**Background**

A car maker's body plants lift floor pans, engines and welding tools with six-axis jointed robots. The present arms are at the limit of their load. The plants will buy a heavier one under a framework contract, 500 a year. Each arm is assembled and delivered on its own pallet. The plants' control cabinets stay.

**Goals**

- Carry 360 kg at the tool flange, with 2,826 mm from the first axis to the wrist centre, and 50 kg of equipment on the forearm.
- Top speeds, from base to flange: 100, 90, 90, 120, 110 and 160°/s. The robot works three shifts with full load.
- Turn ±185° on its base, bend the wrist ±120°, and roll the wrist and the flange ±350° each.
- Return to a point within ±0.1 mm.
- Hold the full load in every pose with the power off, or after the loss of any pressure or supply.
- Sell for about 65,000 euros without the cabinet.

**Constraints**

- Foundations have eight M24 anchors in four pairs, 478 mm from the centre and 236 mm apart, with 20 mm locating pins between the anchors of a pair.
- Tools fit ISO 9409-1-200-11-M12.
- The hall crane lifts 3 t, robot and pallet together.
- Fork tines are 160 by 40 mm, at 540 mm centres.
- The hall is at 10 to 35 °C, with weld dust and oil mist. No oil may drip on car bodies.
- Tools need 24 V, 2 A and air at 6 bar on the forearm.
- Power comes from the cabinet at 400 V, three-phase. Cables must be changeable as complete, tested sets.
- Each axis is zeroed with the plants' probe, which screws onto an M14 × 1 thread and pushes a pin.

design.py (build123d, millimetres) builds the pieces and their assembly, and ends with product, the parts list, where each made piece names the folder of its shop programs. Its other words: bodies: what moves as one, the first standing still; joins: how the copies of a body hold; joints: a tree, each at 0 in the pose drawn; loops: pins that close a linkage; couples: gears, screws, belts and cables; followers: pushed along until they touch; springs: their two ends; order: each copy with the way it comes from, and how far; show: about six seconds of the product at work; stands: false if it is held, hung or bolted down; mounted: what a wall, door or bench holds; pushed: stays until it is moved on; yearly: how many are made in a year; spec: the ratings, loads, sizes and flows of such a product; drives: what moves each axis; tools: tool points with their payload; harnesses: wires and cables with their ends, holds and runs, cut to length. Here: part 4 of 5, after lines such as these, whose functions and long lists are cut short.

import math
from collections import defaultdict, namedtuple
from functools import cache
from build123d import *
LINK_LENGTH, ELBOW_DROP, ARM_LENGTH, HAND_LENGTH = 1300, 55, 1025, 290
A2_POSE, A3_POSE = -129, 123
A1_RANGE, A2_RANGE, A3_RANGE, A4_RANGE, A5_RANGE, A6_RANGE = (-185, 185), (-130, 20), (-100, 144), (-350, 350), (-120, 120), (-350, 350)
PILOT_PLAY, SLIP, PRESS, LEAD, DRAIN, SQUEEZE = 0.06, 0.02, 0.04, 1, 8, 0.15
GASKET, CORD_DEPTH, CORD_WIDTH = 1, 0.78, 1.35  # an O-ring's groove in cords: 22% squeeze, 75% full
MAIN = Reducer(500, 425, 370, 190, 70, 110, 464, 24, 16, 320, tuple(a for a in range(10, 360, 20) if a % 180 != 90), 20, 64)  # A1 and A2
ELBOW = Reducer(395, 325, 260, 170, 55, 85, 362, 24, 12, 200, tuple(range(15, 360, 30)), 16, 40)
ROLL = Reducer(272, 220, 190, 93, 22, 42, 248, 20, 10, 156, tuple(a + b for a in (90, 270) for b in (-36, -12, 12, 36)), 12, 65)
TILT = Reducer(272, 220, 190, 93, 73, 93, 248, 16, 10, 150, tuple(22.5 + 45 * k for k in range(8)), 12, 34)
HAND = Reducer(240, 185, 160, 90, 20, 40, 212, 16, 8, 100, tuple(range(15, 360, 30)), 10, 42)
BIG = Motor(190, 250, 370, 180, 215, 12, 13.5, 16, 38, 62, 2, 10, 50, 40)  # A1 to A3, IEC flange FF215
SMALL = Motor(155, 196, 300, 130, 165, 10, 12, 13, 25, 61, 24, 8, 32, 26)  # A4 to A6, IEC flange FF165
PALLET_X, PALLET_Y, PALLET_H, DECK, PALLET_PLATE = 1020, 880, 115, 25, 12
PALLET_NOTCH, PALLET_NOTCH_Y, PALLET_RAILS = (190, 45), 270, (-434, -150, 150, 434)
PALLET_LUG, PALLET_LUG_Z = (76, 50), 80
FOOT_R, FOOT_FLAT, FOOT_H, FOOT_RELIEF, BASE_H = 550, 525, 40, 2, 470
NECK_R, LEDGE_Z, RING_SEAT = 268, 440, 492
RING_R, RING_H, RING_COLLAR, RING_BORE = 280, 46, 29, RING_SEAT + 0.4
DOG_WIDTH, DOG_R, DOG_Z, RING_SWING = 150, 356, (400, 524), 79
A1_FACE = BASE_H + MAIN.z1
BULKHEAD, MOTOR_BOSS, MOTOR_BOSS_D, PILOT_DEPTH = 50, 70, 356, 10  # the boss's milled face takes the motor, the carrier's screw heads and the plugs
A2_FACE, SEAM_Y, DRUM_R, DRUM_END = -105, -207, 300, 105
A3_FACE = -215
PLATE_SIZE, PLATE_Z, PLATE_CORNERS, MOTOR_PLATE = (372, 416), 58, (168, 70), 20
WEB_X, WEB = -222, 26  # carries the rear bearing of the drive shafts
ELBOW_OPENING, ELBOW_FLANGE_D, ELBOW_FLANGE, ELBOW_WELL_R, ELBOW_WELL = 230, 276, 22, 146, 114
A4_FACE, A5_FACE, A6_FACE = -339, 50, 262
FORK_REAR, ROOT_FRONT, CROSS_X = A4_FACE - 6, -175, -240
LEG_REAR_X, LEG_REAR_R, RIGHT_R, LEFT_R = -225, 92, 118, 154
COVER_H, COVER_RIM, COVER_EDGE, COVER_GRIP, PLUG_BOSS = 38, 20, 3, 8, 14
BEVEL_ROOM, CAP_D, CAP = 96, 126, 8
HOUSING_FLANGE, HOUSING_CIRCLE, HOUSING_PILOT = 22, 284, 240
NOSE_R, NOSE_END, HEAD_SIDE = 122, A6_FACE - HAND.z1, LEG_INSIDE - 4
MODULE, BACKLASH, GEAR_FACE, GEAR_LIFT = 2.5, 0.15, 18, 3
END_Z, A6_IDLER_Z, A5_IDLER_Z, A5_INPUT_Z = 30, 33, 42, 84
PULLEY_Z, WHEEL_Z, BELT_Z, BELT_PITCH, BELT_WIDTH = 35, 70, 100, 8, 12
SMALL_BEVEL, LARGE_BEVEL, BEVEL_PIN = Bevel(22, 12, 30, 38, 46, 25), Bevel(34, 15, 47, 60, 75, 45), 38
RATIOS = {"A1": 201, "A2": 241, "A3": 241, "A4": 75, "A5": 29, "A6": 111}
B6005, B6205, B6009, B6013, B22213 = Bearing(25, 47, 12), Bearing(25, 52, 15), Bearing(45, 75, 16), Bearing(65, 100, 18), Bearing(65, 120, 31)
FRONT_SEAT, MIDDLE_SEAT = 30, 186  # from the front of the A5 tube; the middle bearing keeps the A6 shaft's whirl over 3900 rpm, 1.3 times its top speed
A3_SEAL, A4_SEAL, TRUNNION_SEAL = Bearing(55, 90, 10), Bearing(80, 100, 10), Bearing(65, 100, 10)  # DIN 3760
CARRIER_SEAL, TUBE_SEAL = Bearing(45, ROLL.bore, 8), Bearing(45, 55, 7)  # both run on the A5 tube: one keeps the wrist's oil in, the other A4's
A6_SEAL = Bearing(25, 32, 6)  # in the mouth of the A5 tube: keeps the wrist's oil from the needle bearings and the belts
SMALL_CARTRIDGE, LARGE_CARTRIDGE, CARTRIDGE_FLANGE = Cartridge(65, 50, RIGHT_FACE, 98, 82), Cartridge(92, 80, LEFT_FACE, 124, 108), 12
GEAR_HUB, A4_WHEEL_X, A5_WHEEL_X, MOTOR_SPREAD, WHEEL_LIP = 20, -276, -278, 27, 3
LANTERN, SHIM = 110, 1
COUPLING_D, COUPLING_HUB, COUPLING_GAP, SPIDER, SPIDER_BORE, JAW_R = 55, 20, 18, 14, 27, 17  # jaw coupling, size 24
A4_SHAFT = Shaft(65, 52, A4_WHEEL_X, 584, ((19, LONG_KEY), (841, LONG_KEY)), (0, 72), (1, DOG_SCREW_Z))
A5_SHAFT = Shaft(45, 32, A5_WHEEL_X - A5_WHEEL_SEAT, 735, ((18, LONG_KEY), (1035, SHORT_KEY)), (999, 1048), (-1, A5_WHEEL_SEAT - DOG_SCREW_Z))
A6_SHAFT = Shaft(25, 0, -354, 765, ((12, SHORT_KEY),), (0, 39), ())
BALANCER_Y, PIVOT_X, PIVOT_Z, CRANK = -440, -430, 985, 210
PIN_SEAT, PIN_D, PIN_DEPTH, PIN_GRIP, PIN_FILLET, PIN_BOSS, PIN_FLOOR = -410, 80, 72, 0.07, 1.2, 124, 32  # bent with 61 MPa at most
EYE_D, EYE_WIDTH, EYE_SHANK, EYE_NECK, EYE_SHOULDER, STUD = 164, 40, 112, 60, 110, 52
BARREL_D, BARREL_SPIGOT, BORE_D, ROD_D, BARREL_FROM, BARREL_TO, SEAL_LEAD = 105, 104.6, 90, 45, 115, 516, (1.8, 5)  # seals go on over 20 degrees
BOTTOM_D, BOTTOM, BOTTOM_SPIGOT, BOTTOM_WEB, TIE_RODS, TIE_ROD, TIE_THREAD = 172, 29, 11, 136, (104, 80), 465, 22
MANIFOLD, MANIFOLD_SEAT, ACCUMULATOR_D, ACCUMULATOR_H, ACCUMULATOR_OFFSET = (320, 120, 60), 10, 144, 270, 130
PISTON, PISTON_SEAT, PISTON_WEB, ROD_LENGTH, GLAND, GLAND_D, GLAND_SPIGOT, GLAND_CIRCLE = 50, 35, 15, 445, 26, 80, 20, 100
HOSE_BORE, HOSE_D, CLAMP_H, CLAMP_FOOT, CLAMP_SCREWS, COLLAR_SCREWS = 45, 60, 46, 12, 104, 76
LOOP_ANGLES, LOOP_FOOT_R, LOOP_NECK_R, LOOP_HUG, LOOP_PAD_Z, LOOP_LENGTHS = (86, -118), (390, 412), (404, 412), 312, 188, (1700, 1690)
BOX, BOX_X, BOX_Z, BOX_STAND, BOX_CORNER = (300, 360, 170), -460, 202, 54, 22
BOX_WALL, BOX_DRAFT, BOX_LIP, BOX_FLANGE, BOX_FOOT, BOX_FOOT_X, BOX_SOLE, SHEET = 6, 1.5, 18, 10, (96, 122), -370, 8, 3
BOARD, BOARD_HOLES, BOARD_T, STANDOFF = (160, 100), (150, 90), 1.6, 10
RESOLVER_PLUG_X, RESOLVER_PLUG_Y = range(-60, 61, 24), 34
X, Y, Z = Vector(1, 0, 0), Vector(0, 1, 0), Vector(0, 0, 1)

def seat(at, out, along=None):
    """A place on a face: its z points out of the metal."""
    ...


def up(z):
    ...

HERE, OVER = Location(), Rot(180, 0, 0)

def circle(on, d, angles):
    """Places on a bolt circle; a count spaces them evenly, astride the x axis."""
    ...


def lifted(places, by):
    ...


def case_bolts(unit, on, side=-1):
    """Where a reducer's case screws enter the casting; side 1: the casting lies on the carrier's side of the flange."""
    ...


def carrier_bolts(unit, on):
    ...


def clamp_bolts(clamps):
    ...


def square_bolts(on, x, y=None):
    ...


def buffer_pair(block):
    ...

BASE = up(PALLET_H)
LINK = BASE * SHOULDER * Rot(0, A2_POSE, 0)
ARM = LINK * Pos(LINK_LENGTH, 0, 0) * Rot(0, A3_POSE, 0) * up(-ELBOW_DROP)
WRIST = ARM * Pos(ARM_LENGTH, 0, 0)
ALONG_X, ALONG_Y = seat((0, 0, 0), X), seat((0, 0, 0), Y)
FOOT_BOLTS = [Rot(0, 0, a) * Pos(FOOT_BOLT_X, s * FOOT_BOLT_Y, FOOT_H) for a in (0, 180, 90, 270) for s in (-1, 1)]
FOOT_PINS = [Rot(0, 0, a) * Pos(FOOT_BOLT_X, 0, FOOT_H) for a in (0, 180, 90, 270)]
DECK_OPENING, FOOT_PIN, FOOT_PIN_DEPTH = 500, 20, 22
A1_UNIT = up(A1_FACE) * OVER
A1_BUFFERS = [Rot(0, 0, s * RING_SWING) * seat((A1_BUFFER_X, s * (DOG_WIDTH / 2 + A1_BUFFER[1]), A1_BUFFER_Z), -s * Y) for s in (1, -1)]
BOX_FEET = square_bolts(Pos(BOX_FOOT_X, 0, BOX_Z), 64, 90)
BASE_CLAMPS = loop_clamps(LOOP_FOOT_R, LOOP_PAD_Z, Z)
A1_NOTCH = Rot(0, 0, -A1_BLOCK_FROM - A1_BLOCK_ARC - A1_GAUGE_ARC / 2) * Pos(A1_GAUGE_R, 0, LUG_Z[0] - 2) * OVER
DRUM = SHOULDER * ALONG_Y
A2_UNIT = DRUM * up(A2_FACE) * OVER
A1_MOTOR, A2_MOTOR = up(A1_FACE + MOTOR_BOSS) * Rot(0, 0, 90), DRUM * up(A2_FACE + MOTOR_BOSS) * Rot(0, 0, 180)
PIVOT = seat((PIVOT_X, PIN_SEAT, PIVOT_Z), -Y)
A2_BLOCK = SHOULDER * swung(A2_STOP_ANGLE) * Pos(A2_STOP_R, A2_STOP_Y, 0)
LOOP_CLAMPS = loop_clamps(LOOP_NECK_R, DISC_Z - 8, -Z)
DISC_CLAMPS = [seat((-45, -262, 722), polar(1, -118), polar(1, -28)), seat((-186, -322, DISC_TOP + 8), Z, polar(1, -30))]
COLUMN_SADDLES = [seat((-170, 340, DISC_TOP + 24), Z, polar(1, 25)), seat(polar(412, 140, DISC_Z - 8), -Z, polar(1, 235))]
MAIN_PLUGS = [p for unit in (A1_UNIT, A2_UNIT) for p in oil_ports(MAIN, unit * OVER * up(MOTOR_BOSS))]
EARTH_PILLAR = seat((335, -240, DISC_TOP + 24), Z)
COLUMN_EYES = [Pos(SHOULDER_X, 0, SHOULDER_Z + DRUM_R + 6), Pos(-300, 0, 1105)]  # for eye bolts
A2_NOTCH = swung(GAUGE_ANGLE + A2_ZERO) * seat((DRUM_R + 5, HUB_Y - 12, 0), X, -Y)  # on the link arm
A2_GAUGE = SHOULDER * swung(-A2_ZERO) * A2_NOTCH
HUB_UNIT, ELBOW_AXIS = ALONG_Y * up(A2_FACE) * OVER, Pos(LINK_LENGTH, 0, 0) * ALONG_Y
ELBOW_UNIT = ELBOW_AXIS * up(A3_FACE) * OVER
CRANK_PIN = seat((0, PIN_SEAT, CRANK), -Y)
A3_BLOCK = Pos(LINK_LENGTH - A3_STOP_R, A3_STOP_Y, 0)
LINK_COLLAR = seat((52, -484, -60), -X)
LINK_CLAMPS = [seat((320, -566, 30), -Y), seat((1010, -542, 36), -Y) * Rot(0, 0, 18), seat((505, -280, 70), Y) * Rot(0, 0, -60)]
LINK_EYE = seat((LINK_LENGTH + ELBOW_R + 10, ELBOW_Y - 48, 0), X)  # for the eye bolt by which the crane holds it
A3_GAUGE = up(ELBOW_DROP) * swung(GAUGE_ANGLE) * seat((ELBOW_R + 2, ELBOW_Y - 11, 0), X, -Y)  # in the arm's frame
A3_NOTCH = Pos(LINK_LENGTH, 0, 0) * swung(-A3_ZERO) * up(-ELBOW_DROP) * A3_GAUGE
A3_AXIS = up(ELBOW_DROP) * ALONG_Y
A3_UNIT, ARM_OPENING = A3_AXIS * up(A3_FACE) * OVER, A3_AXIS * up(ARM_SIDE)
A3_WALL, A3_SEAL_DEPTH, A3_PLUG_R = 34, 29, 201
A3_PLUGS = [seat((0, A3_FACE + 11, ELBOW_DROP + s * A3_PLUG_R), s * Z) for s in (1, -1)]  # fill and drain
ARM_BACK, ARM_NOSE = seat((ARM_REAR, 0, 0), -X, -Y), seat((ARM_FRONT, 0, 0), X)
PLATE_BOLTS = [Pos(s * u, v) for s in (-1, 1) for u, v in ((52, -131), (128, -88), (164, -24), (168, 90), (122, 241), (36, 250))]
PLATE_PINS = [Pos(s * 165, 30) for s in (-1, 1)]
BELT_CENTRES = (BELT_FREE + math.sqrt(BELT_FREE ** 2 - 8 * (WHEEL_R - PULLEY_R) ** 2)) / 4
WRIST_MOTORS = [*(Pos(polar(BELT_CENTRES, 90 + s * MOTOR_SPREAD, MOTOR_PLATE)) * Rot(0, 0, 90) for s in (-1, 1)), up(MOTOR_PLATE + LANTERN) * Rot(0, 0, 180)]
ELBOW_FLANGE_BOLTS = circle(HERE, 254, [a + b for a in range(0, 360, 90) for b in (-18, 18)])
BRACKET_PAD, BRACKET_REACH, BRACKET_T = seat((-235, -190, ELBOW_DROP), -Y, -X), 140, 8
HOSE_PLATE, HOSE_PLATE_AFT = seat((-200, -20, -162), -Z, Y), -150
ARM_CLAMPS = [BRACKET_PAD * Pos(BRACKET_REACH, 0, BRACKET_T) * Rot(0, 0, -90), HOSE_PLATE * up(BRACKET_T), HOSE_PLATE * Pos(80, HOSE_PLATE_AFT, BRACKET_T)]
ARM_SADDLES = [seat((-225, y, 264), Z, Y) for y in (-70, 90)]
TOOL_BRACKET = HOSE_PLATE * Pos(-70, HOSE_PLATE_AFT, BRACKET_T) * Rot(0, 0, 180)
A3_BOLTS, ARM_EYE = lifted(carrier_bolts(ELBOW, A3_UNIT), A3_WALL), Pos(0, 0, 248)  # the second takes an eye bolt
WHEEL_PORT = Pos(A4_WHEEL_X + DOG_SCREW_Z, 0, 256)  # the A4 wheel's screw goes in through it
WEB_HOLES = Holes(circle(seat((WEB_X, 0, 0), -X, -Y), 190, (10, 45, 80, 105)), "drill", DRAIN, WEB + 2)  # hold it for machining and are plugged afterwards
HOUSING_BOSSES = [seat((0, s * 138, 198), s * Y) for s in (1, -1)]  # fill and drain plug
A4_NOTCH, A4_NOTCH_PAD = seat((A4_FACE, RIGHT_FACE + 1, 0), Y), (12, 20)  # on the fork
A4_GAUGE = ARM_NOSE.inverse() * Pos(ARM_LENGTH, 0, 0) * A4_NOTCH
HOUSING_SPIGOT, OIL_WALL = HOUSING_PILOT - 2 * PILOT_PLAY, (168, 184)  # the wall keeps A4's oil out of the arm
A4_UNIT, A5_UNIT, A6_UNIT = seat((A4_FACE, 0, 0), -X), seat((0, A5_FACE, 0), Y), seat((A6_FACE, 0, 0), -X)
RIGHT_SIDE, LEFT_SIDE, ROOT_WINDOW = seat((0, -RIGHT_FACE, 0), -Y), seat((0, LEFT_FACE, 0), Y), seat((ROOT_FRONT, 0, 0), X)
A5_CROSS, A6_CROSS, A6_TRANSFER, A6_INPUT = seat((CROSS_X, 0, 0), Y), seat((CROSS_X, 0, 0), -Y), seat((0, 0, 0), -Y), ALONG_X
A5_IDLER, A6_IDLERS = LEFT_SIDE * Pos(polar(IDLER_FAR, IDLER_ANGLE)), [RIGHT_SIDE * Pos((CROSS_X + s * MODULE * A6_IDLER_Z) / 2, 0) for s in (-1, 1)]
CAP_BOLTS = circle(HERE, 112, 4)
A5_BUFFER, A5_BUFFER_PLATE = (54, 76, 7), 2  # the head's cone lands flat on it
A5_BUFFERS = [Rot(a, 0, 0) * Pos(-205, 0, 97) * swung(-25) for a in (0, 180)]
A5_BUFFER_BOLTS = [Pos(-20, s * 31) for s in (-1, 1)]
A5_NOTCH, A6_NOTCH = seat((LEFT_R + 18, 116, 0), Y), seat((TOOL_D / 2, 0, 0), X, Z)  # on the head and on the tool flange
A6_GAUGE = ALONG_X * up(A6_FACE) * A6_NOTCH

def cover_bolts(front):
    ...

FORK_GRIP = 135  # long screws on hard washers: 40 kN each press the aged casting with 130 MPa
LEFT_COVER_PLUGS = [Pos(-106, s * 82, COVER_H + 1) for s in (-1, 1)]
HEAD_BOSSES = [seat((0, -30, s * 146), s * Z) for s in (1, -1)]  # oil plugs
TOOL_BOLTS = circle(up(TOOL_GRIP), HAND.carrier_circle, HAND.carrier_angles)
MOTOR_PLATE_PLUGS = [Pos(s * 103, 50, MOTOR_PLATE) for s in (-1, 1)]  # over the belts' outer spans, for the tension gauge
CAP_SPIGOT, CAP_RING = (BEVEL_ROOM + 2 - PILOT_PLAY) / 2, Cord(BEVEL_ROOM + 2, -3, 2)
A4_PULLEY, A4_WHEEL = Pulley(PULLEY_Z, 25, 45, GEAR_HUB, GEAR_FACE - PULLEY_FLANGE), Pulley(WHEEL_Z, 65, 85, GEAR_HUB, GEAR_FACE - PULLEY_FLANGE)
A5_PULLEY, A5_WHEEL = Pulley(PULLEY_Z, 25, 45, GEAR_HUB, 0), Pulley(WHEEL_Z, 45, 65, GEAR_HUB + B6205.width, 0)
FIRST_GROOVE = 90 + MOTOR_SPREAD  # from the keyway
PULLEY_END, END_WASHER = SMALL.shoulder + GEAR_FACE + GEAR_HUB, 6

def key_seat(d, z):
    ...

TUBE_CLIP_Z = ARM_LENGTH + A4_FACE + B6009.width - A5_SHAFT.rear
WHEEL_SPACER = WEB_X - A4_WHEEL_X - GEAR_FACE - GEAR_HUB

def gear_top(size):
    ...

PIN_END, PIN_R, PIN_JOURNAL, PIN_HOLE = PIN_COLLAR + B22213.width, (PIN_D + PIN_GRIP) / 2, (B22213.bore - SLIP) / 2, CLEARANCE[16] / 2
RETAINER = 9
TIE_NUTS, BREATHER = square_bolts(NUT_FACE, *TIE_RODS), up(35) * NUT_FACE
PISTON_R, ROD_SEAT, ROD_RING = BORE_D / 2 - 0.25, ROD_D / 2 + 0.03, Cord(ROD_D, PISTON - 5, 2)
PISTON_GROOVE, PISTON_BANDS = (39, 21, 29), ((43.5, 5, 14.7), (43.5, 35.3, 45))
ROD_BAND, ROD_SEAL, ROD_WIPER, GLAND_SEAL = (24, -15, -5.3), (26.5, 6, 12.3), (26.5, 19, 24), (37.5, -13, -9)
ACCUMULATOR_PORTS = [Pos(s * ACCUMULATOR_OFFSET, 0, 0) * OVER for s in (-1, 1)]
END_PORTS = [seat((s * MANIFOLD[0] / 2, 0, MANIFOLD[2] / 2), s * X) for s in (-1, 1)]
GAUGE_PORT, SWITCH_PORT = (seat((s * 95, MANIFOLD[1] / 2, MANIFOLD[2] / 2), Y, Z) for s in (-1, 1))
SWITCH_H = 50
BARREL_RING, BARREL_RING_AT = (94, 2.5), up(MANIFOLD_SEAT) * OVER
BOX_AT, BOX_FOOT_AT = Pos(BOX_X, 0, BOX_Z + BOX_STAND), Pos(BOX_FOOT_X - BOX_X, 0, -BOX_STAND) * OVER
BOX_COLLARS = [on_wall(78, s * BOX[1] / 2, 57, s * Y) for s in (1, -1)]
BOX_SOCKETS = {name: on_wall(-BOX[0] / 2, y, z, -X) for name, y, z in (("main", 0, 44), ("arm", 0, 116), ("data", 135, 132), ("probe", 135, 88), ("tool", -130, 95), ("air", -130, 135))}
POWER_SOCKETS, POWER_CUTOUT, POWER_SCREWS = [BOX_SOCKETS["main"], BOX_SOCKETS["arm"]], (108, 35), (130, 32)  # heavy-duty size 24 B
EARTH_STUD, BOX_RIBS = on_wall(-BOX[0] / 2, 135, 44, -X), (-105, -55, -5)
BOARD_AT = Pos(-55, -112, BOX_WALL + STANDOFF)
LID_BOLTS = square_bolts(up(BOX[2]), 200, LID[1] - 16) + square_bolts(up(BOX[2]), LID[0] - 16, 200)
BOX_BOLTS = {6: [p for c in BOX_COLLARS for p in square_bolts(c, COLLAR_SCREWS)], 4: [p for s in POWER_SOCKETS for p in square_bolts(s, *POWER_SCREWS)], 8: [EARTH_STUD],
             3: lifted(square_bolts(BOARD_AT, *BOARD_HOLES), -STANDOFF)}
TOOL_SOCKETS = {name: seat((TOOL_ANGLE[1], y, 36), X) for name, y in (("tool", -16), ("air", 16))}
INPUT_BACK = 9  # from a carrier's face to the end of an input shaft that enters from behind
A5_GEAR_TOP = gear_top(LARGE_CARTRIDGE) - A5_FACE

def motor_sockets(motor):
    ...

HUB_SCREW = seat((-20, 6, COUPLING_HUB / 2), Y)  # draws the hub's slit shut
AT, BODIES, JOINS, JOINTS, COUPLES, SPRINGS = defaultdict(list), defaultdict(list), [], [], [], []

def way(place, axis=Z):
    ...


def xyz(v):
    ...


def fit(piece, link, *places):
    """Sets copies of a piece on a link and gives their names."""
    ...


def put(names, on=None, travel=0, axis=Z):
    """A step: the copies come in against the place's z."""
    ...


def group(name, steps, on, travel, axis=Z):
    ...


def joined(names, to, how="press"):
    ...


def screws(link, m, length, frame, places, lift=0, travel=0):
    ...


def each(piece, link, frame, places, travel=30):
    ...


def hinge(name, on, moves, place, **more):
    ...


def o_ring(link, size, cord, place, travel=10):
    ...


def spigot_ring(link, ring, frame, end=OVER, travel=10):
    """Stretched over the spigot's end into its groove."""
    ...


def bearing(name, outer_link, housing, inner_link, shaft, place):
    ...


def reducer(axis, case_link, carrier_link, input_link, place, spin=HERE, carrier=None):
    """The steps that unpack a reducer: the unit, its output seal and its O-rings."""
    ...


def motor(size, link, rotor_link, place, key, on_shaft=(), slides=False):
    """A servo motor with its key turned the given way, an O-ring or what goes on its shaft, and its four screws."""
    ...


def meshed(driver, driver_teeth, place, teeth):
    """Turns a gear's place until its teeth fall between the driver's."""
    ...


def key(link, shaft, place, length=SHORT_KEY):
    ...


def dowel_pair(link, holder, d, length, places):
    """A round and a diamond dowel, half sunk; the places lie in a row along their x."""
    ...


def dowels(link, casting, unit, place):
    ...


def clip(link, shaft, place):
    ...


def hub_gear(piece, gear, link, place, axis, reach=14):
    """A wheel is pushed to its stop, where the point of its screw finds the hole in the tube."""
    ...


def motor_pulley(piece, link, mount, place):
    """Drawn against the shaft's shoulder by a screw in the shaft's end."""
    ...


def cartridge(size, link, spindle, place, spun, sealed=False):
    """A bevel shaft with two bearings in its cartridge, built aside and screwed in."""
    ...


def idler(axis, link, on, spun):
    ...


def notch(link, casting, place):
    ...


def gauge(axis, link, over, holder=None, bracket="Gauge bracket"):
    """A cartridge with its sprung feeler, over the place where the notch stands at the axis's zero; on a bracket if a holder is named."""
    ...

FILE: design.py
def saddles(link, frame, places):
    return [step for p in places for step in (*each("Tie saddle", link, frame, [p]), screws(link, 6, 16, frame, [p], 6))]


def clamps(link, frame, places, length=25):
    return [step for p in places for step in (*each("Hose clamp", link, frame, [p], 15), screws(link, 8, length, frame, clamp_bolts([p]), CLAMP_FOOT))]


def collar(link, place, length):
    return [*each("Hose collar", link, place, [HERE]), screws(link, 6, length, place, square_bolts(HERE, COLLAR_SCREWS), 8)]


def nuts(m, frame):
    return each(f"Nut M{m}", "base", frame, [p * up(-BOX_WALL) * OVER for p in BOX_BOLTS[m]], 12)


def insert(link, holder, place):
    return put(joined(fit("Cable insert", link, place), holder, "clamp"), place, 45)


def panel_sockets(link, frame, places, tool, wall):
    kinds = {"data": ("Data socket", 20), "probe": ("Probe socket", 16), "tool": (tool, 16), "air": ("Air bulkhead", 20)}
    return [step for name, p in places.items() if name in kinds for step in (*each(kinds[name][0], link, frame, [p]), *each(f"Lock nut M{kinds[name][1]}", link, frame, [p * up(-wall) * OVER], 18))]


# Screws are class 12.9 and studs 10.9, set with a sealing thread locker; on aluminium they are tightened as 8.8. The locker is left out
# Oil baths, each with its plugs to fill and drain it: A1 (emptied by suction), A2, A3, A4, and the wrist from the fork on. The belts behind the arm run dry, beside sealed bearings.
# Pallet and base. The pallet is fillet welded, and drilled afterwards.
deck = fit("Pallet deck", "base", up(PALLET_H - DECK))
ends = joined(fit("Pallet end", "base", *[Rot(0, 0, a) * seat((PALLET_X / 2 - PALLET_PLATE, 0, 0), X) for a in (0, 180)]), deck[0], "weld")
rails = joined(fit("Pallet rail", "base", *[seat((0, y + PALLET_PLATE / 2, 0), -Y) for y in PALLET_RAILS]), deck[0], "weld")
lugs = joined(fit("Pallet lug", "base", *[Rot(0, 0, a) * seat((-PALLET_PLATE / 2, PALLET_Y / 2, PALLET_LUG_Z), X) for a in (0, 180)]), deck[0], "weld")
front_pin, rear_pin = (BASE * p * up(-FOOT_H) for p in FOOT_PINS[:2])
ORDER = [{"group": "pallet", "steps": [put(deck), put(ends, OVER, 30), put(rails, OVER, 100), put(lugs, HERE, 70)]}, put(["@pallet"]),
         put(joined(fit("Dowel 20x50", "base", front_pin * up(-FOOT_PIN_DEPTH)) + fit("Diamond pin", "base", rear_pin), deck[0]), HERE, 30), *each("Base", "base", BASE, [HERE], 50),
         put(fit("Washer M24", "base", *[BASE * p for p in FOOT_BOLTS[:4]]), HERE, 10), put(fit("Bolt M24x70", "base", *[BASE * p * up(4) for p in FOOT_BOLTS[:4]]), HERE, 75),
         *each("A1 buffer", "base", BASE, A1_BUFFERS), *clamps("base", BASE, BASE_CLAMPS)]

# A1
ORDER += [*each("Stop ring", "stop ring", BASE, [up(LEDGE_Z)], 60),
          *group("A1 reducer", reducer("A1", "base", "column", "A1 rotor", BASE * A1_UNIT), HERE, 100), screws("base", 16, 65, BASE, case_bolts(MAIN, A1_UNIT), MAIN.z1 - MAIN.z0),
          *group("column", [put(fit("Column", "column", BASE)), *(dowels("column", "Column-1", MAIN, BASE * unit) for unit in (A1_UNIT, A2_UNIT)), notch("column", "Column-1", BASE * A1_NOTCH), *clamps("column", BASE, LOOP_CLAMPS),
                            *saddles("column", BASE, COLUMN_SADDLES[1:])], HERE, 220),
          screws("column", 20, 100, BASE, carrier_bolts(MAIN, A1_UNIT), MOTOR_BOSS),
          *each("Oil plug", "column", BASE, MAIN_PLUGS, 15), *motor(BIG, "column", "A1 rotor", BASE * A1_MOTOR, X),
          *each("Axis buffer", "column", BASE, buffer_pair(A2_BLOCK), 16), *each("Earth pillar", "column", BASE, [EARTH_PILLAR], 15), *each("Thread plug", "column", BASE, COLUMN_EYES, 15),
          *clamps("column", BASE, DISC_CLAMPS), insert("column", "Hose clamp-5", BASE * DISC_CLAMPS[0] * seat((-18, 0, CLAMP_H), X)), put(joined(fit("Balancer pin", "column", BASE * PIVOT), "Column-1"), PIVOT, 70)]
hinge("A1", "base", "column", BASE * up(A1_FACE - 50), range=A1_RANGE)
hinge("A1 rotor", "column", "A1 rotor", BASE * A1_MOTOR)
hinge("stop ring", "base", "stop ring", BASE * up(LEDGE_Z + RING_COLLAR / 2), range=(-RING_SWING, RING_SWING))

# A2 and A3: both reducers are bolted into the link arm on the bench.
link_steps = [put(fit("Link arm", "link arm", LINK)), put(joined(fit("Balancer pin", "link arm", LINK * CRANK_PIN), "Link arm-1"), PIVOT, 70), *(notch("link arm", "Link arm-1", LINK * p) for p in (A2_NOTCH, A3_NOTCH)),
              *group("A2 reducer", reducer("A2", "link arm", "column", "A2 rotor", LINK * HUB_UNIT, carrier=BASE * A2_UNIT), ALONG_Y, 100), screws("link arm", 16, 65, LINK, case_bolts(MAIN, HUB_UNIT), MAIN.z1 - MAIN.z0),
              *group("A3 reducer", reducer("A3", "link arm", "arm", "A3 rotor", LINK * ELBOW_UNIT, carrier=ARM * A3_UNIT), ALONG_Y, 100), screws("link arm", 12, 50, LINK, case_bolts(ELBOW, ELBOW_UNIT), ELBOW.z1 - ELBOW.z0),
              *each("Axis buffer", "link arm", LINK, buffer_pair(A3_BLOCK), 16), *clamps("link arm", LINK, LINK_CLAMPS), *collar("link arm", LINK * LINK_COLLAR, 16), insert("link arm", "Hose collar-1", LINK * LINK_COLLAR)]
arm_steps = [put(fit("Arm", "arm", ARM)), put(joined(fit("A3 input seal", "arm", ARM * A3_UNIT * up(-A3_SEAL_DEPTH)), "Arm-1"), PIVOT, 90),
             *each("Oil plug", "arm", ARM, A3_PLUGS, 15), *each("Taper plug", "arm", ARM, WEB_HOLES.places, 90), dowels("arm", "Arm-1", ELBOW, ARM * A3_UNIT)]
ORDER += [*group("link arm", link_steps, PIVOT, 220), screws("column", 20, 100, BASE, carrier_bolts(MAIN, A2_UNIT), MOTOR_BOSS), *motor(BIG, "column", "A2 rotor", BASE * A2_MOTOR, way(LINK, X)),
          *group("arm", arm_steps, ALONG_Y, 480), screws("arm", 16, 60, ARM, carrier_bolts(ELBOW, A3_UNIT), A3_WALL),
          *each("Elbow motor flange", "arm", ARM, [ARM_OPENING]), screws("arm", 10, 40, ARM * ARM_OPENING, ELBOW_FLANGE_BOLTS, ELBOW_FLANGE)]
A3_MOTOR = ARM * ARM_OPENING * up(ELBOW_FLANGE) * Rot(0, 0, 180)
ORDER += [*motor(BIG, "arm", "A3 rotor", A3_MOTOR, way(LINK, X)), *each("Thread plug", "arm", ARM, [ARM_EYE], 15), *each("Thread plug", "link arm", LINK, [LINK_EYE], 15)]
hinge("A2", "column", "link arm", BASE * DRUM * up(A2_FACE - 50), range=[a - A2_POSE for a in A2_RANGE])
hinge("A2 rotor", "column", "A2 rotor", BASE * A2_MOTOR)
hinge("A3", "link arm", "arm", ARM * A3_AXIS * up(A3_FACE - 50), range=[a - A3_POSE for a in A3_RANGE])
hinge("A3 rotor", "arm", "A3 rotor", A3_MOTOR)

# Wrist: each gear's place, turned into mesh with the one before it.
HOUSING, BACK, FORWARD = ARM * ARM_NOSE, ARM * ARM_BACK, ARM * ALONG_X
APEX = FORWARD * up(ARM_LENGTH + CROSS_X) * OVER
a4_tube, a5_tube, a6_rod = (FORWARD * up(shaft.rear) for shaft in (A4_SHAFT, A5_SHAFT, A6_SHAFT))
a4_wheel, a5_wheel = FORWARD * up(A4_WHEEL_X), FORWARD * up(A5_WHEEL_X) * OVER
a4_line, a5_line = (BACK * Rot(0, 0, 90 + s * MOTOR_SPREAD) * up(MOTOR_PLATE) for s in (-1, 1))  # x toward the motor
a4_pulley = a4_line * Pos(BELT_CENTRES, 0, -PULLEY_END) * Rot(0, 0, -FIRST_GROOVE)
a5_pulley = a5_line * Pos(BELT_CENTRES, 0, -SMALL.shoulder) * OVER * Rot(0, 0, -FIRST_GROOVE)
belts = fit("Toothed belt", "arm", a4_line * up(GEAR_FACE / 2 - PULLEY_END), a5_line * up(-SMALL.shoulder - GEAR_FACE / 2))
left_top, right_top, idler_top = up(gear_top(LARGE_CARTRIDGE)), up(gear_top(SMALL_CARTRIDGE)), up(GEAR_LIFT + GEAR_FACE)
a5_cross = meshed(APEX, LARGE_BEVEL.teeth, WRIST * A5_CROSS, LARGE_BEVEL.teeth)
a5_idler = meshed(a5_cross * left_top, END_Z, WRIST * A5_IDLER * idler_top, A5_IDLER_Z)
a5_input = meshed(a5_idler, A5_IDLER_Z, WRIST * A5_UNIT * up(A5_GEAR_TOP), A5_INPUT_Z)
a6_cross = meshed(APEX, SMALL_BEVEL.teeth, WRIST * A6_CROSS, SMALL_BEVEL.teeth)
a6_rear = meshed(a6_cross * right_top, END_Z, WRIST * A6_IDLERS[0] * idler_top, A6_IDLER_Z)
a6_front = meshed(a6_rear, A6_IDLER_Z, WRIST * A6_IDLERS[1] * idler_top, A6_IDLER_Z)
a6_transfer = meshed(a6_front, A6_IDLER_Z, WRIST * A6_TRANSFER, END_Z)
a6_input = meshed(a6_transfer, SMALL_BEVEL.teeth, WRIST * A6_INPUT, SMALL_BEVEL.teeth)

# A4, and the three concentric drive shafts
ORDER += [*each("Wrist housing", "arm", HOUSING, [HERE]), *(screws("arm", 10, 40, HOUSING, [p], HOUSING_FLANGE) for p in circle(HERE, HOUSING_CIRCLE, 20)),
          put(joined(fit("A4 input seal", "arm", HOUSING * up(OIL_WALL[1] - A4_SEAL.width)), "Wrist housing-1"), FORWARD, 100),
          *each("Oil plug", "arm", HOUSING, HOUSING_BOSSES, 15),
          *group("A4 reducer", reducer("A4", "arm", "fork", "A4 tube", WRIST * A4_UNIT), FORWARD, 120), screws("arm", 10, 35, WRIST, case_bolts(ROLL, A4_UNIT), ROLL.z1 - ROLL.z0),
          put(joined(fit("Tube seal", "A4 tube", WRIST * A4_UNIT * up(INPUT_BACK + TUBE_SEAL.width) * OVER), "A4 reducer input-1"), FORWARD, 30),
          put(joined(fit("Carrier seal", "fork", WRIST * A4_UNIT * up(CARRIER_SEAL.width + 0.5) * OVER), "A4 reducer carrier-1"), FORWARD, 20),
          *group("fork", [put(fit("Fork", "fork", WRIST)), put(bearing("6009", "fork", "Fork-1", "A5 tube", "A5 drive tube-1", WRIST * A4_UNIT * OVER), BACK, 30), dowels("fork", "Fork-1", ROLL, WRIST * A4_UNIT)], FORWARD, 30),
          put(fit("Washer M12", "fork", *lifted(carrier_bolts(ROLL, WRIST * A4_UNIT), FORK_GRIP)), FORWARD, 40), screws("fork", 12, 160, WRIST, carrier_bolts(ROLL, A4_UNIT), FORK_GRIP + 2.5)]
tube = fit("A4 drive tube", "A4 tube", a4_tube)
rear_key, front_key = (key("A4 tube", tube[0], a4_tube * key_seat(A4_SHAFT.d, z), length) for z, length in A4_SHAFT.keys)
# The A4 tube's key is in its keyway before the bearing meets its seat, and the bearing is pressed by its outer ring before the wheel goes on.
ORDER += [*group("A4 tube", [put(tube), put(joined(fit("Needle bearing HK4520", "A4 tube", a4_tube * up(2)), tube[0]), BACK, 30), put(bearing("6013", "arm", "Arm-1", "A4 tube", tube[0], FORWARD * up(WEB_X)), BACK, 80),
                             put(fit("Wheel spacer", "A4 tube", FORWARD * up(WEB_X - WHEEL_SPACER)), BACK, 60), rear_key, front_key], BACK, 900),
          *hub_gear("A4 wheel", A4_WHEEL, "A4 tube", a4_wheel, -Z, 240), *each("Taper plug", "arm", ARM, [WHEEL_PORT * up(-1)], 15), put(belts[:1], BACK, 60)]
tube = fit("A5 drive tube", "A5 tube", a5_tube)
rear_key, front_key = (key("A5 tube", tube[0], a5_tube * key_seat(A5_SHAFT.d, z), length) for z, length in A5_SHAFT.keys)
cups = joined(fit("Needle bearing HK2520", "A5 tube", *(FORWARD * up(A5_SHAFT.front - z) for z in (MIDDLE_SEAT, FRONT_SEAT))), tube[0])
lip = joined(fit("A6 shaft seal", "A5 tube", FORWARD * up(A5_SHAFT.front - A6_SEAL.width - 1)), tube[0])
# The A5 tube goes in from behind, so that only its seat passes the front bearing; its circlip and mitre gear go on through the fork's window.
ORDER += [*group("A5 tube", [put(tube), put(cups[:1], FORWARD, MIDDLE_SEAT + 10), put(cups[1:], FORWARD, FRONT_SEAT + 10), put(lip, FORWARD, 15), rear_key,
                             *hub_gear("A5 wheel", A5_WHEEL, "A5 tube", a5_wheel, Z)], BACK, 1100), put(belts[1:], BACK, 60),
          put(joined(fit("Circlip 45", "A5 tube", a5_tube * up(TUBE_CLIP_Z)), tube[0], "snap"), FORWARD, 200),
          put(fit("Gear spacer", "A5 tube", APEX * up(LARGE_BEVEL.end)), FORWARD, 200), {"put": front_key["put"], "path": [xyz(way(a5_tube, X) * 6), xyz(way(FORWARD) * 200)]},
          put(joined(fit("Large mitre gear", "A5 tube", APEX), tube[0]), FORWARD, 200)]
rod, pin = fit("A6 drive shaft", "A6 shaft", a6_rod), APEX * seat((0, -18, BEVEL_PIN), Y)
fixed_bearing = a5_wheel * up(GEAR_FACE + GEAR_HUB)
shaft_hub = fixed_bearing * up(B6205.width + SHIM)
spider = shaft_hub * up(COUPLING_HUB + COUPLING_GAP / 2)
motor_hub = spider * up(COUPLING_HUB + COUPLING_GAP / 2) * OVER
ORDER += [*group("A6 shaft", [put(rod), put(fit("Thrust bearing", "A6 shaft", FORWARD * up(A5_SHAFT.front)), FORWARD, 40), put(fit("Small mitre gear", "A6 shaft", APEX), FORWARD, 40), put(joined(fit("Dowel 6x36", "A6 shaft", pin), rod[0]), pin, 45)], FORWARD, 1550),
          put(bearing("6205-2RS", "A5 tube", "A5 wheel-1", "A6 shaft", rod[0], fixed_bearing), BACK, 45), put(fit("Shim ring", "A6 shaft", shaft_hub * up(-SHIM)), BACK, 30),
          key("A6 shaft", rod[0], a6_rod * key_seat(A6_SHAFT.d, A6_SHAFT.keys[0][0])), put(joined(fit("Coupling hub", "A6 shaft", shaft_hub), rod[0], "clamp"), BACK, 40),
          screws("A6 shaft", 6, 20, shaft_hub, [HUB_SCREW]), put(fit("Coupling spider", "A6 shaft", spider), BACK, 30),
          put(dowel_pair("arm", "Arm-1", 8, 24, [BACK * p for p in PLATE_PINS]), BACK, 20), *each("Motor plate", "arm", BACK, [HERE], 120),
          screws("arm", 10, 25, BACK, PLATE_BOLTS, 9)]
for axis, mount, pulley in (("A4", BACK * WRIST_MOTORS[0], a4_pulley), ("A5", BACK * WRIST_MOTORS[1], a5_pulley)):
    name = f"{axis} rotor"
    ORDER += motor(SMALL, "arm", name, mount, way(pulley, X), motor_pulley(f"{axis} motor pulley", name, mount, pulley), slides=True)
    hinge(name, "arm", name, mount * OVER)
on_rotor = [put(joined(fit("Coupling hub", "A6 shaft", motor_hub), "Wrist motor rotor-3", "clamp"), FORWARD, 40), screws("A6 shaft", 6, 20, motor_hub, [HUB_SCREW])]
ORDER += [*motor(SMALL, "arm", "A6 shaft", BACK * WRIST_MOTORS[2], way(a6_rod, X), on_rotor),
          *each("Taper plug", "arm", BACK, MOTOR_PLATE_PLUGS, 15)]

# A5 and A6
ORDER += [*cartridge(LARGE_CARTRIDGE, "fork", "A5 cross shaft", WRIST * A5_CROSS, a5_cross), *cartridge(SMALL_CARTRIDGE, "fork", "A6 cross shaft", WRIST * A6_CROSS, a6_cross),
          *group("cap", [put(fit("Bevel cap", "fork", WRIST * ROOT_WINDOW)), spigot_ring("fork", CAP_RING, WRIST * ROOT_WINDOW)], FORWARD, 30),
          screws("fork", 6, 16, WRIST * ROOT_WINDOW, CAP_BOLTS, CAP), *each("A5 buffer", "fork", WRIST, A5_BUFFERS, 15),
          *(screws("fork", 6, 12, WRIST * place, A5_BUFFER_BOLTS, A5_BUFFER_PLATE) for place in A5_BUFFERS)]
head_steps = [put(fit("Head", "head", WRIST)), put(bearing("6013", "head", "Head-1", "fork", None, WRIST * A6_TRANSFER * up(HEAD_SIDE - 10 - B6013.width)), PIVOT, 40),
              put(joined(fit("Trunnion seal", "head", WRIST * A6_TRANSFER * up(HEAD_SIDE) * OVER), "Head-1"), PIVOT, 20), dowels("head", "Head-1", TILT, WRIST * A5_UNIT), notch("head", "Head-1", WRIST * A5_NOTCH)]
ORDER += [*group("head", head_steps, FORWARD, 320), *cartridge(SMALL_CARTRIDGE, "fork", "A6 transfer shaft", WRIST * A6_TRANSFER, a6_transfer, sealed=True),
          *group("A5 reducer", reducer("A5", "fork", "head", "A5 input", WRIST * A5_UNIT, (WRIST * A5_UNIT).inverse() * a5_input * up(-A5_GEAR_TOP)), ALONG_Y, 120),
          screws("fork", 10, 40, WRIST, case_bolts(TILT, A5_UNIT, 1), TILT.z1 - TILT.z0), screws("head", 12, 110, WRIST, circle(A5_UNIT, TILT.carrier_circle, TILT.carrier_angles), TILT.height),
          *cartridge(SMALL_CARTRIDGE, "head", "A6 input", WRIST * A6_INPUT, a6_input),
          *group("A6 reducer", reducer("A6", "head", "flange", "A6 input", WRIST * A6_UNIT, (WRIST * A6_UNIT).inverse() * a6_input * up(A6_FACE) * OVER), FORWARD, 120),
          screws("head", 8, 35, WRIST, case_bolts(HAND, A6_UNIT), HAND.z1 - HAND.z0)]
TOOL = WRIST * ALONG_X * up(A6_FACE)

ORDER += [put(joined(fit("Sealing cap", "flange", WRIST * A6_UNIT), "A6 reducer carrier-1"), FORWARD, 15),
          *group("flange", [put(fit("Tool flange", "flange", TOOL)), dowels("flange", "Tool flange-1", HAND, TOOL * OVER), notch("flange", "Tool flange-1", TOOL * A6_NOTCH)], TOOL, 30), screws("flange", 10, 25, TOOL, TOOL_BOLTS),
          *idler("A5", "A5 idler", WRIST * A5_IDLER, a5_idler * OVER),
          *idler("A6", "A6 rear idler", WRIST * A6_IDLERS[0], a6_rear * OVER), *idler("A6", "A6 front idler", WRIST * A6_IDLERS[1], a6_front * OVER)]
for piece, link, shaft, place in (("End gear", "A5 cross shaft", "Cross shaft-1", a5_cross * left_top), ("A5 input gear", "A5 input", "A5 reducer input-1", a5_input),
                                  ("End gear", "A6 cross shaft", "Pinion shaft-1", a6_cross * right_top), ("End gear", "A6 transfer shaft", "Pinion shaft-2", a6_transfer * right_top)):
    ORDER += [put(fit(piece, link, place * OVER), place, 30), clip(link, shaft, place)]
ON_GASKET = up(GASKET * (1 - SQUEEZE))
for hand, side, front in (("Right", RIGHT_SIDE, RIGHT_R), ("Left", LEFT_SIDE, LEFT_R)):
    ORDER += [*each(f"{hand} gasket", "fork", WRIST, [side]), *each(f"{hand} cover", "fork", WRIST, [side * ON_GASKET], 40), screws("fork", 6, 20, WRIST * side * ON_GASKET, cover_bolts(front), COVER_GRIP)]
ORDER += [*each("Oil plug", "fork", WRIST * LEFT_SIDE * ON_GASKET, LEFT_COVER_PLUGS, 15), *each("Oil plug", "head", WRIST, HEAD_BOSSES, 15)]
hinge("A4", "arm", "fork", WRIST * ALONG_X * up(A4_FACE - 50), range=A4_RANGE)
hinge("A5", "fork", "head", WRIST * ALONG_Y, range=A5_RANGE)
hinge("A6", "head", "flange", TOOL * up(-50), range=A6_RANGE)
for name, on, place in (("A4 tube", "arm", a4_tube), ("A5 tube", "fork", APEX * OVER), ("A5 cross shaft", "fork", a5_cross), ("A5 idler", "fork", a5_idler), ("A5 input", "fork", a5_input),
                        ("A6 shaft", "fork", APEX * OVER), ("A6 cross shaft", "fork", a6_cross), ("A6 rear idler", "fork", a6_rear), ("A6 front idler", "fork", a6_front),
                        ("A6 transfer shaft", "fork", a6_transfer), ("A6 input", "head", a6_input)):
    hinge(name, on, name, place)
for axis, follower in (("A1", "A1 rotor"), ("A2", "A2 rotor"), ("A3", "A3 rotor"), ("A4", "A4 tube"), ("A5", "A5 input"), ("A6", "A6 input")):
    COUPLES.append({"follows": follower, "drive": axis, "ratio": RATIOS[axis], "between": [f"{axis} reducer input-1", f"{axis} reducer {'case' if axis == 'A2' else 'carrier'}-1"], "unit": True})
for follower, driver, ratio, wheel, mate in (
        ("A5 idler", "A5 input", -A5_INPUT_Z / A5_IDLER_Z, "A5 idler-1", "A5 input gear-1"),
        ("A5 cross shaft", "A5 idler", -A5_IDLER_Z / END_Z, "End gear-1", "A5 idler-1"),
        ("A5 tube", "A5 cross shaft", 1, "Large mitre gear-1", "Large mitre gear-2"),
        ("A6 transfer shaft", "A6 input", -1, "Small mitre gear-3", "Small mitre gear-4"),
        ("A6 front idler", "A6 transfer shaft", -END_Z / A6_IDLER_Z, "A6 idler-2", "End gear-3"),
        ("A6 rear idler", "A6 front idler", -1, "A6 idler-1", "A6 idler-2"),
        ("A6 cross shaft", "A6 rear idler", -A6_IDLER_Z / END_Z, "End gear-2", "A6 idler-1"),
        ("A6 shaft", "A6 cross shaft", 1, "Small mitre gear-1", "Small mitre gear-2")):
    COUPLES.append({"follows": follower, "drive": driver, "ratio": ratio, "between": [wheel, mate]})
for axis, belt in zip(("A4", "A5"), belts):
    COUPLES.append({"follows": f"{axis} rotor", "drive": f"{axis} tube", "ratio": WHEEL_Z / PULLEY_Z, "between": [f"{axis} motor pulley-1", f"{axis} wheel-1"], "belt": belt})

# Zeroing gauges
ORDER += [notch("fork", "Fork-1", WRIST * A4_NOTCH),
          *gauge("A1", "base", BASE * A1_NOTCH), *gauge("A2", "column", BASE * A2_GAUGE, "Column-1", "Shoulder gauge plate"), *gauge("A3", "arm", ARM * A3_GAUGE, "Arm-1"),
          *gauge("A4", "arm", HOUSING * A4_GAUGE, "Wrist housing-1"), *gauge("A5", "fork", WRIST * A5_NOTCH), *gauge("A6", "head", WRIST * A6_GAUGE, "Head-1", "Flange gauge bracket")]

# Counterbalance. 5.6 l of nitrogen are charged to 100 bar and oil to 115 bar with the link arm upright; over the stroke of 312 it rises to 166 bar (215 if hot and fast,
# 65% of the rupture disc's 330), and pulls on the rod's side with 55 to 79 kN (103). A fast lift after a long rest ends at 99 bar, or 96 in a hall 10 K colder.
# Under 90 or over 240 bar a switch stops the robot, and A2's brake then holds it alone. At A2 = +20 the piston has 24 left, enough for 28 degrees: the buffer stops A2 first.
# Four tie rods, at 60 kN each, hold the cylinder together, so no weld pulls at the ground bore. The piston enters at the barrel's rear and passes no port.
tail, crank = (place * up(PIN_SEAT - BALANCER_Y) for place in (BASE * PIVOT, LINK * CRANK_PIN))
stroke = crank.position - tail.position
CYLINDER = seat(tail.position, stroke.normalized(), Y.cross(stroke).normalized())
block, rod_at = CYLINDER * up(BARREL_TO - MANIFOLD_SEAT), CYLINDER * up(stroke.length - EYE_SHANK - ROD_LENGTH)
gland_at = block * up(MANIFOLD[2])
barrel, piston, gland = fit("Barrel", "cylinder", CYLINDER * up(BARREL_FROM)), fit("Piston", "rod", rod_at * up(-PISTON_SEAT)), fit("Gland", "cylinder", gland_at)
piston_at, bottom_at = rod_at * up(-PISTON_SEAT), seat(tail.position, -Y, stroke)
eyes = fit("Barrel bottom", "cylinder", bottom_at) + fit("Balancer eye", "rod", seat(crank.position, -Y, -stroke))
tie_nuts = [bottom_at * p for p in TIE_NUTS]
steps = [put(fit("Manifold", "cylinder", block)), o_ring("cylinder", *BARREL_RING, block * BARREL_RING_AT * up((0.5 - CORD_DEPTH) * BARREL_RING[1]), 20), put(barrel, CYLINDER, 20, -Z),
         put(fit("Stud M16x465", "cylinder", *square_bolts(block * up(TIE_THREAD), *TIE_RODS)), CYLINDER, 30, -Z),
         *group("piston", [put(piston), put(fit("Piston seal", "rod", piston_at), CYLINDER, 40), *each("Piston band", "rod", piston_at, [up(PISTON_BANDS[0][2]) * OVER, up(PISTON_BANDS[1][1])]),
                           o_ring("rod", ROD_D, ROD_RING.cord, piston_at * up(ROD_RING.z)), *each("Piston rod", "rod", rod_at, [HERE]), screws("rod", 20, 50, rod_at, [OVER], PISTON_WEB)], CYLINDER, 620, -Z),
         *group("gland", [put(gland), put(fit("Rod seal", "cylinder", gland_at), CYLINDER, 30), put(fit("Rod wiper", "cylinder", gland_at), CYLINDER, 20), *each("Rod band", "cylinder", gland_at, [up(ROD_BAND[2]) * OVER]),
                          put(fit("Gland seal", "cylinder", gland_at), CYLINDER, 20, -Z)], CYLINDER, 200),
         screws("cylinder", 10, 40, gland_at, circle(HERE, GLAND_CIRCLE, 8), GLAND),
         *group("bottom", [put(eyes[:1]), *each("Breather", "cylinder", bottom_at, [BREATHER], 15)], CYLINDER, 70, -Z),
         put(fit("Washer M16", "cylinder", *tie_nuts), CYLINDER, 30, -Z), put(fit("Tie nut M16", "cylinder", *lifted(tie_nuts, 3)), CYLINDER, 30, -Z),
         put(fit("Stud M24x52", "rod", rod_at * up(ROD_LENGTH + STUD / 2)), CYLINDER, 30), put(eyes[1:], CYLINDER, 30),
         *each("Accumulator", "cylinder", block, ACCUMULATOR_PORTS, 18), *each("Bleed screw", "cylinder", block, END_PORTS[:1]), *each("Fill valve", "cylinder", block, END_PORTS[1:]),
         *each("Pressure gauge", "cylinder", block, [GAUGE_PORT]), *each("Pressure switch", "cylinder", block, [SWITCH_PORT]),
         put(bearing("22213", "cylinder", eyes[0], "column", None, tail * up(-B22213.width / 2)), PIVOT, 45), put(bearing("22213", "rod", eyes[1], "link arm", None, crank * up(-B22213.width / 2)), PIVOT, 45)]
ORDER += group("counterbalance", steps, PIVOT, 320)
for link, place in (("column", BASE * PIVOT), ("link arm", LINK * CRANK_PIN)):
    ORDER += [*each("Pin retainer", link, place, [up(PIN_END)]), screws(link, 16, 150, place, [up(PIN_END)], RETAINER)]
hinge("balancer pivot", "column", "cylinder", tail)
JOINTS.append({"name": "balancer stroke", "type": "slide", "on": "cylinder", "moves": "rod", "at": xyz(gland_at), "axis": xyz(way(CYLINDER))})

# Connection box, and what holds the hoses
box = BASE * BOX_AT
posts = square_bolts(BOARD_AT, *BOARD_HOLES)
ORDER += [*group("box", [put(fit("Connection box", "base", box)), put(fit("Standoff M3x10", "base", *[box * p * up(-STANDOFF) for p in posts]), HERE, 180), screws("base", 3, 10, box, [p * up(-STANDOFF) * OVER for p in posts], BOX_WALL),
                         *each("Resolver board", "base", box, [BOARD_AT], 180), screws("base", 3, 6, box, posts, BOARD_T), *each("Motor socket", "base", box, POWER_SOCKETS[:1]), *each("Arm motor socket", "base", box, POWER_SOCKETS[1:]),
                         screws("base", 8, 25, box, [EARTH_STUD * OVER], BOX_WALL), *each("Earth nut M8", "base", box, [EARTH_STUD, EARTH_STUD * up(6.8)]),
                         screws("base", 4, 20, box, BOX_BOLTS[4], 5), *nuts(4, box), *panel_sockets("base", box, BOX_SOCKETS, "Tool inlet", BOX_WALL), *(step for c in BOX_COLLARS for step in collar("base", box * c, 25)), *nuts(6, box)], HERE, 200, -X),
          screws("base", 8, 20, BASE, BOX_FEET, BOX_SOLE, 240),
          *each("Hose bracket", "arm", ARM, [BRACKET_PAD], 10), screws("arm", 8, 20, ARM, clamp_bolts([BRACKET_PAD]), BRACKET_T), *clamps("arm", ARM, ARM_CLAMPS[:1], 20),
          *each("Hose plate", "arm", ARM, [HOSE_PLATE], 10), *clamps("arm", ARM, ARM_CLAMPS[1:2], 35), *clamps("arm", ARM, ARM_CLAMPS[2:], 20),
          *each("Tool bracket", "arm", ARM, [TOOL_BRACKET]), screws("arm", 8, 12, ARM, clamp_bolts([TOOL_BRACKET]), SHEET), *panel_sockets("arm", ARM * TOOL_BRACKET, TOOL_SOCKETS, "Tool outlet", SHEET)]
ORDER += [*saddles("column", BASE, COLUMN_SADDLES[:1]), *saddles("arm", ARM, ARM_SADDLES)]
ORDER += [*each("Lid gasket", "base", box, [up(BOX[2])]), *each("Box lid", "base", box, [up(BOX[2]) * ON_GASKET]), screws("base", 5, 16, box * ON_GASKET, LID_BOLTS, SHEET)]

# ---------------------------------------------------------------- wiring; the cabinet is left out
# 560 V DC link, from 3 x 400 V: six servo drives in the cabinet, up to 31 A r.m.s. (75 A peak) on 10 mm2 for A1 to A3 and 13.1 A (36 A peak) on 2.5 mm2 for A4 to A6; cores U, V, W of each motor cable.
# A1 and A2 have one socket and share the left hose with the tool supply; A3 to A6 have the other socket and the right hose. The screens are clamped to the sockets' housings.
# 24 V, 10 A, brakes: one output of each drive, 2 A or 0.9 A; motor socket, brake pair of each motor cable.
# 24 V, 0.5 A, electronics: data socket to J1 of the resolver board, which makes 12 V and 3.3 V; RS-422 back on the same plug.
# Earth: a core to each motor's housing, the motor socket's housing, and an M8 stud on the box for the bonding strap; the faces under them are left bare.
# Resolvers and winding sensors: J2 to J7 of the board, one resolver cable each, its screen on pin 9. Zeroing probe: probe socket to J8, fused 12 V. Pressure switch: 12 V from J9.
# 24 V, 2 A and 6 bar air for the tool: from the box through the tool hose to the bracket under the arm.
# Emergency stop, guard door and enabling switch: two channels in the cabinet take the drives' torque away and drop the brake rail.
# Each cable set is crimped and tested on the bench, and changed whole: conduits, clamps and collars open, and the socket's modules pass the box's hole singly and clip into their frame.
DATA_NETS, PROBE_NETS, TOOL_NETS = ("+24V", "GND", "TX_P", "TX_N", "RX_N", "RX_P"), ("PROBE_12V", "PROBE_A", "GND", "PROBE_B"), ("TOOL_24V", "TOOL_A", "TOOL_0V", "TOOL_B")
OIL_NETS = ("+12V", "OIL_LOW", "GND", "OIL_HIGH")
CORE_COLOURS = ("white", "brown", "green", "yellow", "grey", "pink", "blue", "red", "screen")  # DIN 47100
CONDUIT = f"conduit {HOSE_BORE}"


def resolver_nets(axis):
    return ("EXC", "GND", f"COS{axis}_N", f"COS{axis}_P", f"SIN{axis}_P", f"SIN{axis}_N", f"TEMP{axis}", "GND", "SCREEN")


def cores(nets, amps=0.1):
    return [[name, str(k + 1), str(k + 1), CORE_COLOURS[k], amps] for k, name in enumerate(nets)]


def placed(copy):
    piece, number = copy.rsplit("-", 1)
    return AT[piece][int(number) - 1]


def held(copy, bundle=0):
    place = placed(copy)
    if "collar" in copy or "insert" in copy:
        return {"by": copy, "at": xyz(place * up(18)), "along": xyz(way(place))}
    return {"tie" if bundle else "by": copy, "at": xyz(place * up(14 + bundle / 2 if bundle else CLAMP_H)), "along": xyz(way(place, X))}


def plug(copy, kind, place, **more):
    return {"on": copy, "by": kind, "at": xyz(place), "out": xyz(way(place)), "row": xyz(way(place, X)), **more}


def led(frame, *points):
    return [xyz(frame * Pos(p)) for p in points]


def neck_loop(k, length, *points):
    """From the box to the U in which a hose rolls round the neck as A1 turns."""
    low, high = ([(BASE * clamp * Pos(LOOP_LENGTHS[k] * share, 0)).position for share in (0.15, 0.33, 0.43)] for clamp in (BASE_CLAMPS[k], LOOP_CLAMPS[k]))
    loop = led(HERE, *low[:2], (low[2] + high[2]) / 2, *high[1::-1])
    return {"via": ["box", length, *led(BASE, *points), "foot", LOOP_LENGTHS[k], *loop, "neck"], "cover": CONDUIT}


MOTORS = [f"{kind} motor stator-{k}" for kind in ("Main", "Wrist") for k in (1, 2, 3)]
# Contacts of U, V, W, PE, brake and its return. The M40 insert is marked U, V, W, PE, +, -; in the M23 insert, 5 + PE, place 3 is the leading earth contact.
MOTOR_PINS = {BIG: (1, 2, 3, 4, 5, 6), SMALL: (1, 2, 6, 3, 4, 5)}
RATED_AMPS = (31, 31, 29, 13.1, 12.1, 11.3)  # at the joints' rated torques
inside = {name: box * place * up(-14 if name == "air" else -12) * OVER for name, place in BOX_SOCKETS.items()}
plug_exits = {3: ((0, 0, 1), (0, 0, 1)), 4: ((1, -1, 0), (1, -2, 0)), 5: ((1, 0, 0), (1, -1, 0)), 6: ((1, 0, 1), (1, 0, 2))}  # angled plugs on the arm
column_ends, arm_ends = ({"power": plug(copy, f"heavy-duty {contacts}", inside[name], amps=40, mm2=10, keyed="coding pins", fitted_in_place=True)}
                         for name, copy, contacts in (("main", "Motor socket-1", 12), ("arm", "Arm motor socket-1", 24)))
column_ends.update({"signal in": plug("Tool inlet-1", "solder", inside["tool"]), "air in": plug("Air bulkhead-1", "fitting", inside["air"]),
                    "signal out": plug("Tool outlet-1", "solder", placed("Tool outlet-1") * up(-12) * OVER), "air out": plug("Air bulkhead-2", "fitting", placed("Air bulkhead-2") * up(-14) * OVER)})
column_cables = [{"kind": "4x0.75 screened robot cable", "from": "signal in", "to": "signal out", "cores": cores(TOOL_NETS, 2)}, {"kind": "PU hose 10x8", "d": 10, "from": "air in", "to": "air out"}]
arm_ends.update(J9={"board": "Resolver board-1", "ref": "J9", "keyed": "label and length"},
                oil=plug("Pressure switch-1", "M12 4", placed("Pressure switch-1") * up(SWITCH_H), exit=xyz(way(CYLINDER, -Z)), row=xyz(way(CYLINDER, X))))
arm_cables = [{"kind": "4x0.25 robot cable", "from": "J9", "to": "oil", "cores": cores(OIL_NETS)}]
for axis, (stator, amps) in enumerate(zip(MOTORS, RATED_AMPS), 1):
    size, section_mm2, across, brake = (BIG, 10, 20, 2) if axis < 4 else (SMALL, 2.5, 12, 0.9)
    set_ends, set_cables, first_pin = (column_ends, column_cables, 6 * axis - 5) if axis < 3 else (arm_ends, arm_cables, 6 * axis - 17)
    for k, (end, kind) in enumerate(((f"M{axis}", "M40 6" if axis < 4 else "M23 6"), (f"R{axis}", "M23 9"))):
        mouth = placed(stator) * motor_sockets(size)[k]
        set_ends[end] = plug(stator, kind, mouth, keyed="axis label and length")
        if axis in plug_exits:
            leaving = way(ARM, Vector(plug_exits[axis][k]).normalized())
            set_ends[end].update(exit=xyz(leaving), row=xyz(way(mouth).cross(leaving)))
    set_ends[f"J{axis + 1}"] = {"board": "Resolver board-1", "ref": f"J{axis + 1}", "keyed": "axis label and length"}
    leads = (("U", "black", amps), ("V", "brown", amps), ("W", "grey", amps), ("PE", "green-yellow", 0), ("BRAKE", "white 1 mm2", brake), ("BRAKE_RETURN", "blue 1 mm2", brake))
    set_cables += [{"kind": f"4x{section_mm2}+2x1 screened robot cable 1000 V", "d": across, "from": "power", "to": f"M{axis}",
                    "cores": [[f"{name}{axis}", str(first_pin + k), str(MOTOR_PINS[size][k]), colour, load] for k, (name, colour, load) in enumerate(leads)]},
                   {"kind": "8x0.14 screened twisted-pair robot cable", "from": f"J{axis + 1}", "to": f"R{axis}", "cores": cores(resolver_nets(axis))}]

HARNESSES = [
    {"name": "Arm cable set", "after": "Tie saddle-4", "ends": arm_ends, "cables": arm_cables,
     "holds": {"box": held("Hose collar-3"), "foot": held("Hose clamp-2"), "neck": held("Hose clamp-4"), "column": held("Cable insert-1"), "arch": held("Cable insert-2"), "link": held("Hose clamp-9"),
               "elbow": held("Hose clamp-11"), "arm": held("Hose clamp-10"), "right": held("Tie saddle-3", 34), "left": held("Tie saddle-4", 32)},
     "runs": [{"via": ["power", 305, "box"], "cover": "ties"}, ["J9", 260, *led(box, (10, -70, 90)), "box"],
              *([f"J{k + 4}", 395 - 12 * k, *led(box * BOARD_AT, (x + 30, RESOLVER_PLUG_Y + 60, 115)), "box"] for k, x in enumerate(RESOLVER_PLUG_X[2:])),
              neck_loop(1, 335, (-345, -365, 265)),
              {"via": ["neck", 970, *led(BASE, (-400, -385, 540), (-520, -330, 645), (-420, -285, 755), (-290, -260, 745), (-170, -265, 728)), "column"], "cover": "braid"},
              {"via": ["column", 985, *led(BASE, (120, -400, 700), (300, -490, 735), (470, -515, 830), (560, -495, 960)), "arch"], "cover": "sleeve"},
              ["column", 430, *led(BASE, (40, -350, 745), (-40, -310, 830)), "oil"],
              {"via": ["arch", 620, *led(LINK, (200, -470, -60), (330, -380, -35), (410, -280, 0)), "link"], "cover": "braid"},
              {"via": ["link", 1780, *led(LINK, (570, -220, 280), (620, -50, 500), (800, 200, 480), (1050, 220, 360)), "elbow"], "cover": CONDUIT},
              {"via": ["elbow", 490, *led(ARM, (-235, -170, -195), (-340, -240, -85)), "arm"], "cover": CONDUIT},
              ["arm", 415, *led(ARM, (-390, -225, 250)), "M4"], ["arm", 450, *led(ARM, (-440, -240, 250)), "R4"],
              {"via": ["arm", 420, *led(ARM, (-340, -232, 215), (-255, -165, 290)), "right", 161, "left"], "cover": "ties"},
              ["right", 390, *led(ARM, (-290, 55, 320)), "M5"], ["right", 445, *led(ARM, (-290, 10, 320), (-480, 10, 300)), "R5"],
              ["left", 425, *led(ARM, (-195, 290, 250)), "M3"], ["left", 515, *led(ARM, (-185, 360, 260)), "R3"],
              ["left", 590, *led(ARM, (-300, 215, 270), (-470, 190, 140)), "M6"], ["left", 695, *led(ARM, (-310, 235, 285), (-560, 200, 170)), "R6"]]},

    {"name": "Column cable set and tool supply", "after": "Tie saddle-4", "ends": column_ends, "cables": column_cables,
     "holds": {"box": held("Hose collar-2"), "foot": held("Hose clamp-1"), "neck": held("Hose clamp-3"), "disc": held("Tie saddle-2", 36), "rim": held("Tie saddle-1", 19), "column": held("Hose clamp-6"), "low": held("Hose clamp-7"),
               "high": held("Hose clamp-8"), "arm": held("Hose clamp-12")},
     "runs": [["power", 290, "box"], ["signal in", 490, *led(box, (30, -20, 140)), "box"], ["air in", 510, *led(box, (50, -70, 140)), "box"],
              *([f"J{k + 2}", 450 - 15 * k, *led(box * BOARD_AT, (x, RESOLVER_PLUG_Y + 60, 115)), "box"] for k, x in enumerate(RESOLVER_PLUG_X[:2])),
              neck_loop(0, 630, (-330, 400, 285), (-160, 470, 245)),
              {"via": ["neck", 860, *led(BASE, (-150, 510, 555), (-340, 510, 610), (-400, 380, 680), (-300, 305, 695)), "disc"], "cover": "ties"},
              ["disc", 495, *led(BASE, (-30, 395, 770), (0, 340, 905)), "M1"], ["disc", 540, *led(BASE, (-60, 380, 780), (-10, 320, 970)), "R1"],
              ["disc", 710, *led(BASE, (70, 370, 760), (160, 270, 985)), "M2"], ["disc", 725, *led(BASE, (80, 400, 750), (190, 320, 990)), "R2"],
              {"via": ["neck", 465, *led(BASE, (-150, 420, 555)), "rim", 705, *led(BASE, (-410, 110, 595), (-400, -80, 660), (-300, -245, 675)), "column"], "cover": "spiral"},
              {"via": ["column", 1220, *led(BASE, (0, -470, 690), (230, -600, 790), (350, -625, 1000)), "low", 696, "high",
                       2100, *led(LINK, (1150, -578, 220), (1090, -500, 500), (870, -240, 690), (900, 180, 650), (1150, 300, 480)), "arm"], "cover": CONDUIT},
              ["arm", 177, "signal out"], ["arm", 176, "air out"]]},
